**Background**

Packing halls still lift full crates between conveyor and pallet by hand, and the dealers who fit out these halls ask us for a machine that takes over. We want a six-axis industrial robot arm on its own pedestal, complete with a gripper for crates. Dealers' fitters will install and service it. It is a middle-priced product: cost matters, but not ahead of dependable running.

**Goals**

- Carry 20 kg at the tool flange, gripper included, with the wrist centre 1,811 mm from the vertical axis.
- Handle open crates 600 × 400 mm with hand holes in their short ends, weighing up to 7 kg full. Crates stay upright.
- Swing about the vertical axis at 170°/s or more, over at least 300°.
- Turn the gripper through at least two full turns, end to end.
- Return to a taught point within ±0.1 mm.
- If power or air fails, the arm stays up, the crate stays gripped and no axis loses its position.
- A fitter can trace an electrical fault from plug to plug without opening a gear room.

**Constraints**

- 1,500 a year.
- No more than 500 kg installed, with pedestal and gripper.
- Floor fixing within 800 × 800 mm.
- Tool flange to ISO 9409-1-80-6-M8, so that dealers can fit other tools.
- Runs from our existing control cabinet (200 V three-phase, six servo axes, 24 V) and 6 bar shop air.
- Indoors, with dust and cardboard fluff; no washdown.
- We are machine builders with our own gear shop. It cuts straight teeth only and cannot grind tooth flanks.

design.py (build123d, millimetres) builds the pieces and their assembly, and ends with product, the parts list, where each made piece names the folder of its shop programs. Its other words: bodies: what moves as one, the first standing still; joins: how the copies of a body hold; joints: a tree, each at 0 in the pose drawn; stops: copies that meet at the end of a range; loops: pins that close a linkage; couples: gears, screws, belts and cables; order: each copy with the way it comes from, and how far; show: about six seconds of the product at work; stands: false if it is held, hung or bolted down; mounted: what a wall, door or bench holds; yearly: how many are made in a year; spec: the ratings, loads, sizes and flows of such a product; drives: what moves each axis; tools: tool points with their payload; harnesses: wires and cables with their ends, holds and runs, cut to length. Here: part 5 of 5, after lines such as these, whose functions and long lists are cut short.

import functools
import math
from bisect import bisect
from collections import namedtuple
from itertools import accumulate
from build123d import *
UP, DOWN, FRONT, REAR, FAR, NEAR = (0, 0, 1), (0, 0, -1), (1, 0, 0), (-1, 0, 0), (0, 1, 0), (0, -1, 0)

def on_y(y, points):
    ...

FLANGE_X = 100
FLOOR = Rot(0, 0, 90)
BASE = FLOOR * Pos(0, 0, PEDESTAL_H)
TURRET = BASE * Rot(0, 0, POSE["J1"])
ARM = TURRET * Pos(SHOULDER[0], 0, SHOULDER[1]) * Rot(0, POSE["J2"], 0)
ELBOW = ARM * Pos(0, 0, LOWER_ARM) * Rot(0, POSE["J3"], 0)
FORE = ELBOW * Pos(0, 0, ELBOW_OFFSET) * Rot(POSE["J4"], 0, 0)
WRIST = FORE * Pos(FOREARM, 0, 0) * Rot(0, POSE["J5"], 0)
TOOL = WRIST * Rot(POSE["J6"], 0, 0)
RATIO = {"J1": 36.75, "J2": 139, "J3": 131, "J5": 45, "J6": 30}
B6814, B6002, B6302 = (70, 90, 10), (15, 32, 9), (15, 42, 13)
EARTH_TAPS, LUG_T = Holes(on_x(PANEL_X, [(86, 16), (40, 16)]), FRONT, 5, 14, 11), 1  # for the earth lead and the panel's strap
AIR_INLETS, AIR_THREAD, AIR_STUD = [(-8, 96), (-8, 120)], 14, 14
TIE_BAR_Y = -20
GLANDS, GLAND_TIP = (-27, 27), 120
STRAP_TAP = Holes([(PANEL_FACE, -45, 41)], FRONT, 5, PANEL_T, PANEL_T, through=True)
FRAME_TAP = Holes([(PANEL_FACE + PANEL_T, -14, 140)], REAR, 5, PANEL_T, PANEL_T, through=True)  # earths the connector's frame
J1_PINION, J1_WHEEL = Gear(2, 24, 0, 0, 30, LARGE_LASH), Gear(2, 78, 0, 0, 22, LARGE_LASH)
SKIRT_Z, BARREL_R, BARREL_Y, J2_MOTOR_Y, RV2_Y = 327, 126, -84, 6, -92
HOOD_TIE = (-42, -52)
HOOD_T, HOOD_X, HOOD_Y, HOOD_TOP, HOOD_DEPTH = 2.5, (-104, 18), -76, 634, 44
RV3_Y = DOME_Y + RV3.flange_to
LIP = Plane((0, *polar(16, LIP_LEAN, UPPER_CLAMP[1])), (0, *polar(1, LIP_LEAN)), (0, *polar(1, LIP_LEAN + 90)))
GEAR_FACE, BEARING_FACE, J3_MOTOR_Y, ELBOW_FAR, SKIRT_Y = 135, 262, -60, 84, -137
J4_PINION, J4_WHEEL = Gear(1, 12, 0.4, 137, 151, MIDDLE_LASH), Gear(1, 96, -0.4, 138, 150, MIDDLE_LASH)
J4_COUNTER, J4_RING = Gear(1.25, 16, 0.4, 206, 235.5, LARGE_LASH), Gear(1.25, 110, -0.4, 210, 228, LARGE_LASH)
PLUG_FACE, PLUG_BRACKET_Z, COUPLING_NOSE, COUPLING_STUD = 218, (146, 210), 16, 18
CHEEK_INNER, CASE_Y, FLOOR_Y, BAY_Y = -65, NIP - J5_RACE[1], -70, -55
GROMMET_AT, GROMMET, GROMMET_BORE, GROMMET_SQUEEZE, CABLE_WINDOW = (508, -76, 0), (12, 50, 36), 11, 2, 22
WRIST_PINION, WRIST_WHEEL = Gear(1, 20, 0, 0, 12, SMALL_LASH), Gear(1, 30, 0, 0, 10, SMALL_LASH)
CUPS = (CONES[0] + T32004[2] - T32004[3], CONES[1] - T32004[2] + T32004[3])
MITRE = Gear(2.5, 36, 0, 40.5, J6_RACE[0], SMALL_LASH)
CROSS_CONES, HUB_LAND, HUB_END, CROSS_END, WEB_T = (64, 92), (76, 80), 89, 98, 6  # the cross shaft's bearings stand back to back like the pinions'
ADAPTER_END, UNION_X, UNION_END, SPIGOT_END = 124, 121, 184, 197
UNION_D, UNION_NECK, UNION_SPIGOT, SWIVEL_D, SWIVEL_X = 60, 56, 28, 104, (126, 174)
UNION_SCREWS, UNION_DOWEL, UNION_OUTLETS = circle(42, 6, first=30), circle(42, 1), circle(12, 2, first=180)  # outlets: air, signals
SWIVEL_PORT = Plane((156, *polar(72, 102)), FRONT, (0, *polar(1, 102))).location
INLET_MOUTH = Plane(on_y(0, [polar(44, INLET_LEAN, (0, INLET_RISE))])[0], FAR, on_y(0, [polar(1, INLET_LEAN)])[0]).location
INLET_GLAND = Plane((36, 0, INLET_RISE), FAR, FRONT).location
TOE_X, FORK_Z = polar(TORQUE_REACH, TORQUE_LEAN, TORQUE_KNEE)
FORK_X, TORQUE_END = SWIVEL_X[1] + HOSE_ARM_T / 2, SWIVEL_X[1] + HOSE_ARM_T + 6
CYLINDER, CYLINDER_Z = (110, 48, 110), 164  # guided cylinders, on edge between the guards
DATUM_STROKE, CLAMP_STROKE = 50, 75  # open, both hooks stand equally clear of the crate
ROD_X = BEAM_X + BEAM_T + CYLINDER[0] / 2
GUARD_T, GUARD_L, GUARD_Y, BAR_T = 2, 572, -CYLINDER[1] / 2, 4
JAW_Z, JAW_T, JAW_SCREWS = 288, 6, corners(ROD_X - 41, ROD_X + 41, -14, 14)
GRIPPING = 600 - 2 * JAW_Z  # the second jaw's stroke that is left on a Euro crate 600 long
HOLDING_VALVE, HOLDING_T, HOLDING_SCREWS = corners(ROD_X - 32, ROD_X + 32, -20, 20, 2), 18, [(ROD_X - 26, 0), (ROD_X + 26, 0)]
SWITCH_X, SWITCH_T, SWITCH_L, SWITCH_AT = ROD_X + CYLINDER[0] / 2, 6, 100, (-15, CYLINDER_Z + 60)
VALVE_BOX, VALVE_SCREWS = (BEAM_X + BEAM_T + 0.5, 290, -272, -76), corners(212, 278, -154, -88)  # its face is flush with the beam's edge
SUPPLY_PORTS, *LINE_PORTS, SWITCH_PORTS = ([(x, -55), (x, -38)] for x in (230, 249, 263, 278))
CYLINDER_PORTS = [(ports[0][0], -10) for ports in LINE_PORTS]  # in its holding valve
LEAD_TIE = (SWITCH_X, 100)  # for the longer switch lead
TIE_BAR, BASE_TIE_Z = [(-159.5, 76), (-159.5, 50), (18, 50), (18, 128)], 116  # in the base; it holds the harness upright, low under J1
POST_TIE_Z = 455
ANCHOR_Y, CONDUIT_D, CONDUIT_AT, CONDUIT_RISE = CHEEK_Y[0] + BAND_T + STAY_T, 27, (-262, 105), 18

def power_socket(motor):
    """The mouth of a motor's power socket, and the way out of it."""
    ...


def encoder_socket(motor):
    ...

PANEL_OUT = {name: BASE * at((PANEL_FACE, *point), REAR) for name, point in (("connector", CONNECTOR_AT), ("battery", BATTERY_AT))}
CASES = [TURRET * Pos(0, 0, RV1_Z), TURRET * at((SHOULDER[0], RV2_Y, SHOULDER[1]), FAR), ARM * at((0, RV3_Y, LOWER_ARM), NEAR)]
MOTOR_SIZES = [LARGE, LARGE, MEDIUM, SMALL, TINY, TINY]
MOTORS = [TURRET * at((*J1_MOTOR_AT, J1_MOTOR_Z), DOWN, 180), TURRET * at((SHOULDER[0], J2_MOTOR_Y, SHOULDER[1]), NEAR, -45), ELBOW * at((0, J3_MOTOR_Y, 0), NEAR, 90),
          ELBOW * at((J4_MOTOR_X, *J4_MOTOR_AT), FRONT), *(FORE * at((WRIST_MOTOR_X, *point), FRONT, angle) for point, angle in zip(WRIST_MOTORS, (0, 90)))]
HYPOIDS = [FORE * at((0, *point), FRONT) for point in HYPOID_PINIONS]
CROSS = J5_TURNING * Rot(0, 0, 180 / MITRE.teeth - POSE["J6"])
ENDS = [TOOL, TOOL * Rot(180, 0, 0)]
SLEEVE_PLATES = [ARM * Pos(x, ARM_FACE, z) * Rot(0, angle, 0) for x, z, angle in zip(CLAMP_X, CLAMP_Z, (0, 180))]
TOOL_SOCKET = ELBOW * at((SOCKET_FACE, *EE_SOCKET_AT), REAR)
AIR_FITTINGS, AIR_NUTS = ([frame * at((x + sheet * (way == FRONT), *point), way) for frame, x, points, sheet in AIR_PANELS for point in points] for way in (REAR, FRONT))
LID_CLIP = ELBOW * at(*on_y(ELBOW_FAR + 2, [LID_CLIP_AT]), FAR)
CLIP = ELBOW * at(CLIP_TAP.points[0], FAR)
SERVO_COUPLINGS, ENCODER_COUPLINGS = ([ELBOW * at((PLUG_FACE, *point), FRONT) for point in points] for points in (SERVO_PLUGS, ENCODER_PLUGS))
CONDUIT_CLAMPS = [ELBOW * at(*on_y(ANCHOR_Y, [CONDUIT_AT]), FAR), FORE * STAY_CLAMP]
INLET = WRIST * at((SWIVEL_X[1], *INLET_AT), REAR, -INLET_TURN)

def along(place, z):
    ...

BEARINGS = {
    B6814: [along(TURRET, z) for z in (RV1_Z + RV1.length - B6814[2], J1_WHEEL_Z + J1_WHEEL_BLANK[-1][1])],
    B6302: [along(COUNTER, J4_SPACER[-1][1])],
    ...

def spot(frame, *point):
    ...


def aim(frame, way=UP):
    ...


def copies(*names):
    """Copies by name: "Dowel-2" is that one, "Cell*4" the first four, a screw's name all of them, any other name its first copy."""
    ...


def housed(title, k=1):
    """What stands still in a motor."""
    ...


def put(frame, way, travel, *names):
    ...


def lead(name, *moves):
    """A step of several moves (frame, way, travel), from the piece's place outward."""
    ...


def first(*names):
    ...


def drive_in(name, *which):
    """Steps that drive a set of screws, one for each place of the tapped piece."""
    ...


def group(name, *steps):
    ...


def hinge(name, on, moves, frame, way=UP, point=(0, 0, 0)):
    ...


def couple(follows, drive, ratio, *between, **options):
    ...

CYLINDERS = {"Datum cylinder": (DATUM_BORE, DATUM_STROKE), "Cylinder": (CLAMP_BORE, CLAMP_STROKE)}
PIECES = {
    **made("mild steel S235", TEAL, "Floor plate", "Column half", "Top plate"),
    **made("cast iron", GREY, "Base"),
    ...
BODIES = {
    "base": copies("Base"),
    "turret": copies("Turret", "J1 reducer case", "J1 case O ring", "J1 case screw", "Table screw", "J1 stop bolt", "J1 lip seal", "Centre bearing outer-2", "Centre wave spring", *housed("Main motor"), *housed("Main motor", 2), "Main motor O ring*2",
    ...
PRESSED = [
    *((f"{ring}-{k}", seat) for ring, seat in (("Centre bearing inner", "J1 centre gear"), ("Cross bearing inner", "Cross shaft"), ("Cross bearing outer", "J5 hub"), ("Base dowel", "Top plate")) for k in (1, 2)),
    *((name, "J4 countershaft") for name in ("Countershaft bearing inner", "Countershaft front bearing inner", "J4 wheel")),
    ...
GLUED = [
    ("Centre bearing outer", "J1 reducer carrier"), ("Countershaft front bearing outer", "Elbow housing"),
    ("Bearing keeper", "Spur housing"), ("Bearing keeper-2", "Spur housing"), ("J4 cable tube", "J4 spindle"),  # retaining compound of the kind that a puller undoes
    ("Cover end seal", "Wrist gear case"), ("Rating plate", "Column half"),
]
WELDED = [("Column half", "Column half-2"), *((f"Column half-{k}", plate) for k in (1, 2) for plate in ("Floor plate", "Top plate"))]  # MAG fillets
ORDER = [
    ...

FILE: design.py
    *drive_in("Wrist drain plug"), *drive_in("Wrist fill plug"), *drive_in("Gear case vent plug"), *drive_in("Wrist vent plug"),
    # Cable brackets, connector panel and covers
    group("socket", first("Socket bracket"), put(ELBOW, REAR, 40, "Tool socket"), *drive_in("Tool socket screw")),
    group("hose bracket", first("Hose bracket"), put(ELBOW, FAR, 40, "Hose guide"), *drive_in("Elbow holder screw")),
    group("hose anchor", first("Hose anchor"), put(ELBOW, FAR, 40, "Conduit clamp"), *drive_in("Conduit clamp screw")),
    put(ELBOW, UP, 260, "@hose bracket"), *drive_in("Bracket screw"), put(ELBOW, REAR, 100, "@socket"), put(ELBOW, UP, 280, "@hose anchor"), *drive_in("Hose anchor screw"),
    put(ELBOW, REAR, 40, "Air fitting-3", "Air fitting-4"), *(lead(f"Bulkhead nut-{k}", (ELBOW, FRONT, 16), (ELBOW, UP, 60)) for k in (3, 4)),
    put(ELBOW, DOWN, 100, "Elbow tie angle"), *drive_in("Tie angle screw"), put(ARM, NEAR, 60, "Lower sleeve plate", "Upper sleeve plate"), *drive_in("Sleeve plate screw"),
    group("hood", first("Cable hood"), lead("Sleeve stay", (TURRET, UP, 2), (TURRET, FAR, 160))), put(TURRET, UP, 260, "@hood"), *drive_in("Hood screw"),
    lead("Hood foot screw", (TURRET, UP, 40), (TURRET, FAR, 50), (TURRET, UP, 220)),
    group("panel", first("Connector panel"), put(BASE, REAR, 60, "Connector housing", "Connector hood", "Connector lever*2"), *drive_in("Connector screw"), *drive_in("Frame earth screw"), put(BASE, REAR, 180, "Battery case"), *drive_in("Battery case screw"),
          put(BASE, REAR, 140, "Air fitting*2"), put(BASE, FRONT, 80, "Bulkhead nut*2"), put(BASE, FRONT, 60, "Standoff*4"), put(BASE, FRONT, 60, "Junction board"), *drive_in("Board screw"), put(BASE, FRONT, 80, "Base tie bar"), *drive_in("Tie bar screw")),
    put(BASE, REAR, 140, "Panel gasket"), put(BASE, REAR, 280, "@panel"), *drive_in("Panel screw"), *drive_in("Earth screw"), *drive_in("Strap screw"),
    put(BASE, REAR, 200, "Cell*4"), put(BASE, REAR, 140, "Battery lid"), *drive_in("Battery lid screw"),
    put(FORE, NEAR, 80, "Cable grommet"), put(FORE, NEAR, 80, "Cover gasket"), lead("Wrist cover", (FORE, REAR, 2), (FORE, NEAR, 80)), *drive_in("Cover screw"), *drive_in("Cover plug"),
    # Gripper
    group("stay", first("Hose stay"), put(CONDUIT_CLAMPS[1], UP, 40, "Conduit clamp-2"), *drive_in("Stay holder screw")), put(FORE, FAR, 320, "@stay"), *drive_in("Stay screw"),
    group("torque rod", first("Torque rod"), put(WRIST, DOWN, 40, "Torque rod nut")), put(WRIST, UP, 80, "@torque rod"),

    put(TOOL, FRONT, 40, "Tool dowel"), put(TOOL, FRONT, 120, "Gripper adapter"), *drive_in("Adapter screw"),
    group("union", first("Union shaft", "Union ring"), put(WRIST, FRONT, 60, "Hose arm"), *drive_in("Hose arm screw"), put(WRIST, REAR, 80, "Hose inlet"), *drive_in("Inlet screw")),
    group("beam", first("Gripper beam"), *(put(TOOL, FRONT, 60, f"{title} body", f"{title} yoke") for title in CYLINDERS), *drive_in("Cylinder screw"),
          put(TOOL, FRONT, 180, "Holding valve*2", "Jaw switch*2"), *drive_in("Holding valve screw"), *drive_in("Switch screw"),
          *(put(end, UP, 60, f"Jaw-{k}") for k, end in enumerate(ENDS, 1)), *drive_in("Jaw screw")),
    put(TOOL, FRONT, 100, "@union"), put(TOOL, FRONT, 60, "Beam plate"), put(TOOL, FRONT, 60, "@beam"), *drive_in("Beam screw"),
    group("guard", first("Side guard"), put(TOOL, NEAR, 60, "Valve box"), *drive_in("Valve box screw"), put(TOOL, NEAR, 40, "Edge bar"), *drive_in("Edge screw"), put(TOOL, FAR, 60, "Edge nut*2")),
    put(TOOL, NEAR, 120, "@guard"), put(TOOL, FAR, 60, "Side guard-2"), *drive_in("Guard screw"),
    put(TOOL, NEAR, 60, "Centre plate"), *drive_in("Centre plate screw"), put(TOOL, NEAR, 40, "Wing screw*4"),
]

# ---- Wiring. The amplifiers, brake outputs, the stop circuit and a fuse for each rail are in the controller's cabinet; all of it arrives at the base connector.
#   200 V three-phase, one amplifier an axis, at rated torque: J1 and J2 16.5 A (4 mm2), J3 5.8 A and J4 2.8 A (0.75 mm2), J5 and J6 2.8 A (0.5 mm2); loose fine-stranded PTFE cores, which bear twisting, to plugs M1 to M6
#   Earth: a core of each of these to its motor and the link that bears it; a lead of its own to the base, a strap from there to the panel, and a wire on to the connector's frame
#   24 V brake outputs, 0.9 A at most, two cores of the same cables; a stop button cuts them with the amplifiers, and the springs close the brakes
#   5 V 0.1 A and a serial pair for each encoder, through the junction board, cables P1 to P6, whose screens go on to the cabinet and, by the standoffs, to the panel
#   6 V from four cells, behind a diode and 100 ohms, keeps the counts; nothing else feeds VBAK, so the encoders' low-battery alarm sees the cells
#   24 V 0.1 A for the gripper's valve and as much for its switches, to the socket at the elbow and on through the tool hose and the union's slip ring; five inputs come back, and two spare cores end at the socket
#   Air at 6 bar: supply hose, first fitting of the base, first of the elbow, tool hose, rotary union, valve, holding valves; the second line is spare. Without power the valve's spring shuts the jaws.
#   Without air the holding valves keep the grip. The arm stops under 4.5 bar (AIR_OK), and lifts only with both jaws on the crate (GRIP1, GRIP2).
Lead = namedtuple("Lead", "mm2 amps plug")
LEADS = [*[Lead(4, 16.5, "M23 6")] * 2, Lead(0.75, 5.8, "M17 6"), Lead(0.75, 2.8, "M17 6"), *[Lead(0.5, 2.8, "Micro-Fit 2x3")] * 2]
MOTOR_COPIES = [housed("Main motor"), housed("Main motor", 2), housed("J3 motor"), housed("J4 motor"), housed("Wrist motor"), housed("Wrist motor", 2)]
TOOL_NETS = ["VALVE", "TOOL_0V", "TOOL_24V", "AIR_OK", "OPEN1", "GRIP1", "OPEN2", "GRIP2", "SPARE1", "SPARE2"]  # by the pins of the tool socket
CORE_COLOURS = ["white", "brown", "green", "yellow", "grey", "pink", "blue", "red"]  # DIN 47100


def encoder_nets(axis):
    return ["+5V", "GND", "VBAK", "GND", f"SD{axis}", f"XSD{axis}", "SCREEN"]


def link_nets():
    return ["+5V", "GND", "+5V", "GND", *(net for axis in range(1, 7) for net in encoder_nets(axis)[4:6]), "SCREEN", "SCREEN"]


def end(copy, by, frame, point, out, **options):
    return {"on": copy, "by": by, "at": spot(frame, *point), "out": aim(frame, out), **options}


def hold(kind, copy, frame, point, way):
    return {"at": spot(frame, *point), "along": aim(frame, way)} | ({kind: copy} if kind else {})


def led(frame, *points):
    return [spot(frame, *point) for point in points]


def motor_ends(*axes):
    ends = {}
    for axis in axes:
        motor, place, (_, brake, encoder), keyed = MOTOR_SIZES[axis - 1], MOTORS[axis - 1], MOTOR_COPIES[axis - 1], f"coded for J{axis}"
        exits = [{"exit": aim(place, way), "row": aim(place, (0, -way[2], way[1]))} if way else {"row": aim(place, FAR)} for way in PLUG_EXITS[axis - 1]]
        ends[f"M{axis}"] = end(brake, LEADS[axis - 1].plug, place, *power_socket(motor), keyed=keyed, **exits[0])
        ends[f"P{axis}"] = end(encoder, "M12 8" if motor.plug else "JST PH 7", place, *encoder_socket(motor), keyed=keyed, **exits[1])
    return ends


def elbow_plugs(mouth, out):
    kinds = (("XM", "Servo coupling", "M17 6", SERVO_COUPLINGS), ("XP", "Encoder coupling", "M12 8", ENCODER_COUPLINGS))
    return {f"{name}{k + 4}": end(f"{piece}-{k}", plug, place, (0, 0, mouth), out, keyed=f"coded for J{k + 4}") for name, piece, plug, places in kinds for k, place in enumerate(places, 1)}


def motor_wires(axis, start, finish):
    size, amps, _ = LEADS[axis - 1]
    before = {"power": 6 * (axis - 1)}
    cores = [("U", size, "red", amps), ("V", size, "white", amps), ("W", size, "black", amps), ("PE", size, "green-yellow", 0), ("BK", 0.5, "brown", 0.9), ("XBK", 0.5, "blue", 0.9)]
    return [[f"{net}{axis}", *(f"{plug}.{before.get(plug, 0) + pin}" for plug in (start, finish)), f"{mm2} mm2 PTFE flex 600 V {colour}", load] for pin, (net, mm2, colour, load) in enumerate(cores, 1)]


def encoder_cable(axis, start, finish):
    """The seventh pin takes the screen's drain wire."""
    cores = zip(encoder_nets(axis), ("red", "black", "pink", "grey", "green", "yellow", "white"), (0.1, 0.1, 0, 0, 0, 0, 0))
    return {"kind": "7x0.14 screened twisted-pair torsion robot cable", "from": start, "to": finish, "cores": [[net, str(pin), str(pin), colour, load] for pin, (net, colour, load) in enumerate(cores, 1)]}


def tool_cable(start, finish, pins=range(1, 9), before=0):
    cores = [[TOOL_NETS[pin - 1], str(before + pin), str(pin), colour, 0.1] for pin, colour in zip(pins, CORE_COLOURS)]
    return {"kind": f"{len(pins)}x0.25 torsion robot cable", "from": start, "to": finish, "cores": cores}


def switch_lead(jaw):
    cores = zip(("TOOL_24V", f"OPEN{jaw}", "TOOL_0V", f"GRIP{jaw}"), ("brown", "white", "blue", "black"))
    return {"kind": "4x0.14 sensor cable", "from": "switch", "to": "valve", "cores": [[net, str(pin), str(pin), colour, 0.02] for pin, (net, colour) in enumerate(cores, 1)]}


def air_hose(start, finish):
    return {"kind": "black PU hose 8x5.5", "d": 8, "from": start, "to": finish}


def on_floor(x, y, d):
    """Where a line goes on to the cell."""
    return {"by": "open", "at": spot(FLOOR, x, y, d / 2), "out": aim(FLOOR, NEAR)}


def valve_port(by, point, **options):
    return end("Valve box-1", by, TOOL, (*point, VALVE_BOX[3]), UP, **options)


def union_outlet(by, point):
    return end("Union shaft-1", by, TOOL, (SPIGOT_END, *point), FRONT)


def covered(cover, *via):
    return {"via": list(via), "cover": cover}


# The ways out of the angled plugs, power and encoder, in each motor's place
PLUG_EXITS = [(UP, UP), (NEAR, NEAR), ((0, -0.6, -0.8), NEAR), ((0, -0.5, 0.87), (0, -0.7, 0.7)), (None, None), (None, None)]
HARNESSES = [
    {"name": "Arm", "after": "@hood",
     "ends": {"power": end("Connector hood-1", "heavy-duty 48", PANEL_OUT["connector"], (0, 28, -12), DOWN, drawn="Connector housing-1", fitted_in_place=True, amps=40, after="@panel"),
              **motor_ends(1, 2, 3, 4), **elbow_plugs(-COUPLING_STUD, DOWN),
              **{f"B{axis}": {"board": "Junction board-1", "ref": f"J{axis + 1}", "keyed": f"marked J{axis}"} for axis in range(1, 7)},
              **{f"air {k}": end(f"Air fitting-{k}", "fitting", place, (0, 0, -AIR_STUD), DOWN) for k, place in enumerate(AIR_FITTINGS, 1)},
              "tool": end("Tool socket-1", "solder", TOOL_SOCKET, (0, 0, -10), DOWN, row=aim(TOOL_SOCKET, FAR))},
     "holds": {"base": hold("tie", "Base tie bar-1", BASE, (2, TIE_BAR_Y, BASE_TIE_Z), UP),
               "hood": hold("tie", "Cable hood-1", TURRET, (*HOOD_TIE, HOOD_TOP - 17), REAR),
               "out": hold("tie", "Sleeve stay-1", TURRET, (-85.5, -66, 520), (0, -1, -1)),
               "post": hold("tie", "Turret tie post-1", TURRET, (-168, 58, POST_TIE_Z), FAR),
               "shoulder": hold(None, None, TURRET, (110, 205, 375), FRONT),
               "low": hold("tie", "Lower sleeve plate-1", SLEEVE_PLATES[0], (0, 38, -69), UP),
               "high": hold("tie", "Upper sleeve plate-1", SLEEVE_PLATES[1] * LIP.location, (0, 0, 21), FRONT),
               "angle": hold("tie", "Elbow tie angle-1", ELBOW, (296, -40, 139), FAR),
               "lid": hold("by", "Harness clip-1", LID_CLIP, (0, 0, 30), REAR)},
     "runs": [covered("ties", "power", 205, *led(BASE, (-66, -38, 100), (-34, -28, 72)), "base"),
              *([f"B{axis}", length, *led(BASE, (-85, 25, 150), (-40, 8, 72)), "base"] for axis, length in enumerate((260, 265, 262, 245, 255, 260), 1)),
              covered("braid", "base", 685, *led(BASE, (-12, -42, 165), (-58, -20, 195), (-52, 38, 205), (-5, 30, 230), (0, 0, 280), (0, 0, 450)), *led(TURRET, (10, -18, 540), (0, -45, 602)), "hood"),  # half a coil in the base spreads the twist; the braid takes the rubbing in the J1 tube
              covered("sleeve", "hood", 300, *led(TURRET, (-84, -45, 580), (-98, -40, 520), (-145, -25, 475)), "post"),
              covered("sleeve", "post", 205, *led(TURRET, (-150, 112, 490)), "M1"), ["post", 300, *led(TURRET, (-150, 130, 500), (-105, 130, 600)), "P1"],
              covered("braid", "post", 400, *led(TURRET, (-150, 150, 435), (-60, 205, 385)), "shoulder"), covered("sleeve", "shoulder", 145, "M2"), ["shoulder", 140, "P2"],
              covered("braid", "hood", 130, *led(TURRET, (-84, -52, 580)), "out"),
              covered("grey sleeve 38", "out", 745, *led(TURRET, (-92, -160, 446), (-56, -220, 404), (0, -260, 380), (70, -280, 400), (135, -280, 480), (160, -250, 585)), "low"),
              covered("braid", "low", 527, *led(ARM, (8, -196, 300), (7, -190, 620), (6, -192, 682)), "high"),
              covered("grey sleeve 38", "high", 610, *led(ELBOW, (12, -300, 0), (35, -315, 66), (134, -245, 125), (240, -170, 145)), "angle"),
              covered("braid", "angle", 270, *led(ELBOW, (290, 60, 120), (240, 110, 88)), "lid"),
              covered("sleeve", "lid", 180, "M3"), ["lid", 165, "P3"], covered("sleeve", "lid", 225, "M4"), ["lid", 265, "P4"],
              *([f"air {k}", length, *led(BASE, (-40, -12, 72)), "base"] for k, length in enumerate((205, 210), 1)),
              ["lid", 310, *led(ELBOW, (75, 108, 108), (32, 55, 112), (0, 8, 108)), "air 3"], ["lid", 295, *led(ELBOW, (70, 112, 112), (18, 70, 124), (-20, 32, 112)), "air 4"],
              ["lid", 340, *led(ELBOW, (80, 105, 112), (42, 50, 122), (10, -15, 112)), "tool"],
              covered("sleeve", "lid", 135, *led(ELBOW, (112, 114, 120)), "XM5"), covered("sleeve", "lid", 142, *led(ELBOW, (110, 131, 120)), "XM6"),
              ["lid", 195, *led(ELBOW, (96, 120, 138)), "XP5"], ["lid", 200, *led(ELBOW, (96, 134, 138)), "XP6"]],
     "wires": [wire for axis in range(1, 7) for wire in motor_wires(axis, "power", f"M{axis}" if axis < 5 else f"XM{axis}")],
     "cables": [*(encoder_cable(axis, f"B{axis}", f"P{axis}" if axis < 5 else f"XP{axis}") for axis in range(1, 7)),
                *(tool_cable("power", "tool", pins, 36) for pins in (range(1, 3), range(3, 7), range(7, 11))),
                *(air_hose(f"air {k}", f"air {k + 2}") for k in (1, 2))]},
    {"name": "Forearm", "after": "@hood",
     "ends": motor_ends(5, 6) | elbow_plugs(COUPLING_NOSE, UP),
     "holds": {"clip": hold("by", "Cable clip-1", CLIP, (0, 0, 21), REAR), "wall": hold("by", "Cable grommet-1", FORE, GROMMET_AT, FRONT) | {"after": "Cable grommet-1"}},
     "runs": [*(covered("sleeve", f"XM{axis}", length, *led(ELBOW, (320, y, 205)), "clip") for axis, length, y in ((5, 205, 112), (6, 210, 132))),
              *([f"XP{axis}", length, *led(ELBOW, (306, y, 228)), "clip"] for axis, length, y in ((5, 178, 110), (6, 182, 126))),
              covered("braid", "clip", 890, *led(ELBOW, (110, 112, 270), (30, 112, 274), (-20, 66, 272), (35, 20, 256), (125, 15, 249), (200, 14, 245), (280, 9, 238)), *led(FORE, (340, -10, -22), (410, -46, -12)), "wall"),
              ["wall", 50, "M5"], ["wall", 64, "P5"], ["wall", 54, "M6"], ["wall", 65, "P6"]],
     "wires": [wire for axis in (5, 6) for wire in motor_wires(axis, f"XM{axis}", f"M{axis}")],
     "cables": [encoder_cable(axis, f"XP{axis}", f"P{axis}") for axis in (5, 6)]},
    {"name": "Frame earth", "after": "Base tie bar-1",
     "ends": {"frame": end("Connector housing-1", "ferrule", PANEL_OUT["connector"], (8, -16, -12), DOWN), "lug": end("Frame earth screw-1", "ring M5", BASE, FRAME_TAP.points[0], UP, row=aim(BASE, FRONT))},
     "runs": [["frame", 95, *led(BASE, (-125, -34, 175), (-140, -16, 190)), "lug"]],
     "wires": [["PE", "frame.1", "lug.1", "4 mm2 flex green-yellow"]]},
    {"name": "Panel strap",
     "ends": {"base": end("Earth screw-2", "ring M5", BASE, EARTH_TAPS.points[1], NEAR, row=aim(BASE, REAR)), "panel": end("Strap screw-1", "ring M5", BASE, STRAP_TAP.points[0], FAR, row=aim(BASE, REAR))},
     "runs": [["base", 72, "panel"]],
     "wires": [["PE", "base.1", "panel.1", "6 mm2 flex green-yellow"]]},
    {"name": "Encoder link", "after": "Base tie bar-1",
     "ends": {"links": end("Connector housing-1", "lead", PANEL_OUT["connector"], (0, -34, -12), DOWN, row=aim(BASE, UP), pitch=2), "B0": {"board": "Junction board-1", "ref": "J1"}},
     "runs": [covered("twisted", "links", 125, *led(BASE, (-105, -15, 172)), "B0")],
     "wires": [[net, f"links.{pin}", f"B0.{pin}", "AWG26 white", 0.3 * (pin < 5)] for pin, net in enumerate(link_nets(), 1)]},
    {"name": "Battery lead", "after": "Base tie bar-1",
     "ends": {"cells": end("Battery case-1", "lead", PANEL_OUT["battery"], (16, -32, -40), NEAR, row=aim(BASE, FAR)), "board": {"board": "Junction board-1", "ref": "J8"}},
     "runs": [covered("twisted", "cells", 40, "board")],
     "wires": [["BAT", "cells.1", "board.1", "AWG24 red", 0.01], ["GND", "cells.2", "board.2", "AWG24 black", 0.01]]},
    *({"name": name,  # on to the controller's cabinet; their cores are not listed
       "ends": {"hood": end("Connector hood-1", "lead", PANEL_OUT["connector"], (0, gland, GLAND_TIP), UP), "cabinet": on_floor(x, 460, d)},
       "runs": [["hood", length, *led(BASE, (x + 110, -10, 130 - gland), (x + 30, 100, 85 - gland), (x, 230, -100), (x, 300, -400)), "cabinet"]],
       "cables": [{"kind": kind, "d": d, "from": "hood", "to": "cabinet"}]}
      for name, kind, d, gland, x, length in (("Power cable", "hybrid servo cable, 8 cores of 4 mm2 and 39 smaller", 23, GLANDS[0], -490, 1000), ("Encoder cable", "screened cable, 4 supply cores of 1.5 mm2 and 6 twisted pairs of 0.25", 14, GLANDS[1], -465, 960))),
    {"name": "Air supply",
     "ends": {"inlet": end("Air fitting-1", "fitting", AIR_FITTINGS[0], (0, 0, 18), UP), "cell": on_floor(-448, 460, 8)},
     "runs": [["inlet", 1020, *led(BASE, (-280, -6, 90), (-350, 12, 78), (-420, 110, 30), (-448, 230, -110), (-448, 300, -400)), "cell"]],
     "cables": [air_hose("inlet", "cell")]},
    {"name": "Earth lead",
     "ends": {"lug": end("Earth screw-1", "ring M5", BASE, EARTH_TAPS.points[0], (0, 0.87, 0.5), row=aim(BASE, REAR)), "cabinet": on_floor(-30, 450, 6)},
     "runs": [covered("sleeve", "lug", 830, *led(BASE, (-165, 150, 70), (-100, 240, 20), (-35, 310, -60), (-30, 365, -400)), "cabinet")],  # it hangs over the top plate's edge
     "wires": [["PE", "lug.1", "cabinet.1", "6 mm2 green-yellow"]]},
    {"name": "Tool hose",  # J4 twists the length between its clamps, and J5 swings the bow
     "ends": {"elbow": end("Tool socket-1", "M23 12", TOOL_SOCKET, (0, 0, 20), UP), "air": end("Air fitting-3", "fitting", AIR_FITTINGS[2], (0, 0, 18), UP),
              "inlet": end("Hose inlet-1", "M23 12", INLET * INLET_MOUTH, (0, 0, 0), UP, drawn="Hose inlet-1")},
     "holds": {"clamp": hold("by", "Conduit clamp-1", CONDUIT_CLAMPS[0], (0, 0, CONDUIT_RISE), REAR), "stay": hold("by", "Conduit clamp-2", CONDUIT_CLAMPS[1], (0, 0, CONDUIT_RISE), FRONT)},
     "runs": [["air", 165, "clamp"], ["elbow", 91, "clamp"],
              covered("conduit 20", "clamp", 1680, *led(ELBOW, (-360, -28, 110), (-455, -18, 195), (-365, -10, 275), (-160, -7, 258), (35, -7, 252)),
                      *led(FORE, (130, -9, 2), (210, -8, 4), (290, -5, 8), (450, 0, 0), (530, 16, 22), (562, 22, 110), (575, -30, 175), (565, -110, 192)), "stay",
                      720, *led(FORE, (512, -326, 213), (580, -404, 184), (685, -412, 155), (785, -364, 136), (875, -290, 130)), "inlet")],
     "cables": [tool_cable("elbow", "inlet"), air_hose("air", "inlet")]},
    {"name": "Union lead",
     "ends": {"inlet": end("Hose inlet-1", "lead", INLET * INLET_GLAND, (0, 0, 0), UP), "ring": end("Union ring-1", "lead", WRIST * SWIVEL_PORT, (0, 0, 0), UP)},
     "runs": [covered("braid", "inlet", 205, *led(WRIST, (156, -100, 165), (156, -52, 163), (156, -26, 120)), "ring")],
     "cables": [tool_cable("inlet", "ring"), air_hose("inlet", "ring")]},
    {"name": "Valve supply", "after": "@guard",
     "ends": {"union": union_outlet("fitting", UNION_OUTLETS[0]), "valve": valve_port("fitting", SUPPLY_PORTS[0])},
     "runs": [["union", 125, "valve"]],
     "cables": [air_hose("union", "valve")]},
    {"name": "Valve lead", "after": "@guard",
     "ends": {"union": union_outlet("lead", UNION_OUTLETS[1]), "valve": valve_port("M8 8", SUPPLY_PORTS[1])},
     "runs": [["union", 90, "valve"]],
     "cables": [tool_cable("union", "valve")]},
    *({"name": f"Jaw {k} {job} line", "after": "@guard",
       "ends": {"valve": valve_port("fitting", LINE_PORTS[n][k - 1]), "cylinder": end(f"Holding valve-{k}", "fitting", ENDS[k - 1], (*CYLINDER_PORTS[n], CYLINDER_Z - HOLDING_T), DOWN)},
       "runs": [["valve", length, *led(TOOL, *((*CYLINDER_PORTS[n], z) for z in passing)), "cylinder"]],
       "cables": [{"kind": "black PU hose 6x4", "d": 6, "from": "valve", "to": "cylinder"}]}
      for k, length, passing in ((1, 240, [70]), (2, 155, [-80])) for n, job in enumerate(("opening", "closing"))),
    *({"name": f"Jaw {k} switch lead", "after": "@guard",
       "ends": {"switch": end(f"Jaw switch-{k}", "lead", ENDS[k - 1], (SWITCH_X + SWITCH_T / 2, SWITCH_AT[0], SWITCH_AT[1] - SWITCH_L / 2), DOWN),
                "valve": valve_port("M8 4", SWITCH_PORTS[k - 1], keyed=f"marked jaw {k}")},
       "holds": {"guard": hold("tie", "Side guard-1", TOOL, *on_y(GUARD_Y + 2.2, [LEAD_TIE]), DOWN)} if "guard" in way else {},
       "runs": [["switch", *way, "valve"]],
       "cables": [switch_lead(k)]}
      for k, way in ((1, (77, "guard", 170)), (2, (195,)))),
]

product = {
    "name": "Six-axis hollow-wrist industrial robot, 20 kg, on a pedestal, with a crate gripper",
    "yearly": 1500,
    "pieces": PIECES,
    "bodies": BODIES,
    "joins": [*([*copies(*pair), "weld"] for pair in WELDED), *([*copies(*pair), "press"] for pair in PRESSED), *([*copies(*pair), "glue"] for pair in GLUED)],
    "joints": [
        hinge("J1", "base", "turret", CASES[0], point=(0, 0, 34)),
        hinge("J2", "turret", "lower arm", ARM, FAR, (0, RV2_Y + 38, 0)),
        hinge("J3", "lower arm", "elbow", ELBOW, FAR, (0, RV3_Y - 30, 0)),
        hinge("J4", "elbow", "forearm", FORE, FRONT, (BEARING_FACE - 10, 0, 0)),
        hinge("J5", "forearm", "wrist", WRIST, FAR, (0, FLOOR_Y - 6, 0)),
        hinge("J6", "wrist", "flange", TOOL, FRONT, (MITRE.end + 6, 0, 0)),
        hinge("swivel", "wrist", "swivel", WRIST, FRONT, (FORK_X, 0, FORK_Z)),
        hinge("J1 centre gear", "turret", "J1 centre gear", BEARINGS[B6814][1]),
        hinge("J4 countershaft", "elbow", "J4 countershaft", BEARINGS[B6302][0]),
        hinge("J5 pinion", "forearm", "J5 pinion", along(HYPOIDS[0], CUPS[1])),
        hinge("J6 pinion", "forearm", "J6 pinion", along(HYPOIDS[1], CUPS[1])),
        hinge("J6 cross shaft", "wrist", "J6 cross shaft", along(CROSS, HUB_LAND[1])),
        *(hinge(f"J{k} rotor", on, f"J{k} rotor", place) for k, (on, place) in enumerate(zip(("turret", "turret", "elbow", "elbow", "forearm", "forearm"), MOTORS), 1)),
        *({"name": f"jaw {k}", "type": "slide", "on": "flange", "moves": f"jaw {k}", "at": spot(end, ROD_X, 0, JAW_Z - 40), "axis": aim(end), "range": [0, stroke]}
          for k, (end, (_, stroke)) in enumerate(zip(ENDS, CYLINDERS.values()), 1)),
    ],
    "stops": [{"joint": f"jaw {k}", "at": end, "between": copies(f"{title} yoke", f"{title} body")} for k, (title, (_, stroke)) in enumerate(CYLINDERS.items(), 1) for end in (0, stroke)],
    # The hose arm hangs on the torque rod at one end, and rides on the union's bearings at the other.
    "loops": [{"between": ["swivel", "flange"], "at": spot(TOOL, sum(SWIVEL_X) / 2, 0, 0), "axis": aim(TOOL, FRONT)}],
    "couples": [
        couple("J1 centre gear", "J1", -RATIO["J1"], "J1 centre gear", "J1 reducer carrier", unit=True),  # the carrier stands, and the case turns with the turret
        couple("J1 rotor", "J1 centre gear", J1_WHEEL.teeth / J1_PINION.teeth, "J1 pinion", "J1 wheel"),
        couple("J2 rotor", "J2", -RATIO["J2"], "J2 input gear", "J2 reducer carrier", unit=True),
        couple("J3 rotor", "J3", -RATIO["J3"], "J3 input gear", "J3 reducer carrier", unit=True),
        couple("J4 countershaft", "J4", -J4_RING.teeth / J4_COUNTER.teeth, "J4 countershaft", "J4 ring gear"),
        couple("J4 rotor", "J4 countershaft", -J4_WHEEL.teeth / J4_PINION.teeth, "J4 pinion", "J4 wheel"),
        couple("J5 pinion", "J5", RATIO["J5"], "J5 hypoid pinion", "J5 hypoid ring", unit=True),  # open gear pairs, bought lapped and drawn without teeth
        couple("J6 cross shaft", "J6", -1, "Mitre gear", "Mitre gear-2"),
        couple("J6 pinion", "J6 cross shaft", RATIO["J6"], "J6 hypoid pinion", "J6 hypoid ring", unit=True),  # the pinion follows J5 as well, at the same ratio
        *(couple(f"J{k + 4} rotor", f"J{k + 4} pinion", -WRIST_WHEEL.teeth / WRIST_PINION.teeth, f"Wrist pinion-{k}", f"Wrist wheel-{k}") for k in (1, 2)),
    ],
    # J1 to J3 are limited by their reducers; J4 to J6 by motor torque x ratio x efficiency, the peak of J4 by its countershaft's teeth; the jaws by 6 bar on the rod side.
    "drives": [
        {"joint": "J1", "by": ["Main motor stator-1", "Main motor rotor-1"], "rated": 980, "peak": 2450, "speed": 195, "brake": True},
        {"joint": "J2", "by": ["Main motor stator-2", "Main motor rotor-2"], "rated": 1320, "peak": 3300, "speed": 175, "brake": True},
        {"joint": "J3", "by": ["J3 motor stator-1", "J3 motor rotor-1"], "rated": 500, "peak": 1250, "speed": 180, "brake": True},
        {"joint": "J4", "by": ["J4 motor stator-1", "J4 motor rotor-1"], "rated": 90, "peak": 150, "speed": 360, "brake": True},
        {"joint": "J5", "by": ["Wrist motor stator-1", "Wrist motor rotor-1"], "rated": 60, "peak": 150, "speed": 360, "brake": True},
        {"joint": "J6", "by": ["Wrist motor stator-2", "Wrist motor rotor-2"], "rated": 40, "peak": 90, "speed": 550, "brake": True, "with": "J5"},
        {"joint": "jaw 1", "by": ["Datum cylinder body-1", "Datum cylinder yoke-1"], "rated": 520, "peak": 630, "speed": 200},
        {"joint": "jaw 2", "by": ["Cylinder body-1", "Cylinder yoke-1"], "rated": 300, "peak": 360, "speed": 200},
    ],
    "tools": [{"on": "Tool flange-1", "at": spot(TOOL, FLANGE_X, 0, 0), "payload_kg": 20}],
    "order": ORDER,
    "harnesses": HARNESSES,
    "show": [
        {"move": {"J2": 24, "J3": -26, "J5": 30, "J6": -22, "jaw 1": DATUM_STROKE, "jaw 2": CLAMP_STROKE}, "seconds": 1.2},
        {"move": {"jaw 1": 0, "jaw 2": GRIPPING}, "seconds": 0.4},
        {"move": {"J1": 35, "J2": -15, "J3": -48, "J5": 69}, "seconds": 1.3},
        {"move": {"J1": 80, "J2": 20, "J3": -60, "J4": 40, "J5": 41, "J6": 219}, "seconds": 1.4},
        {"move": {"jaw 1": DATUM_STROKE, "jaw 2": CLAMP_STROKE}, "seconds": 0.4},
        {"move": {"J1": 0, "J2": 0, "J3": 0, "J4": 0, "J5": 0, "J6": 0, "jaw 1": 0, "jaw 2": 0}, "seconds": 1.6},
    ],
    "stands": False,
    "mounted": copies("Floor plate", "Anchor stud*8"),
    "spec": {"grams": 421000, "mates": [["Tool flange-1", "PCD 80"]]},
}
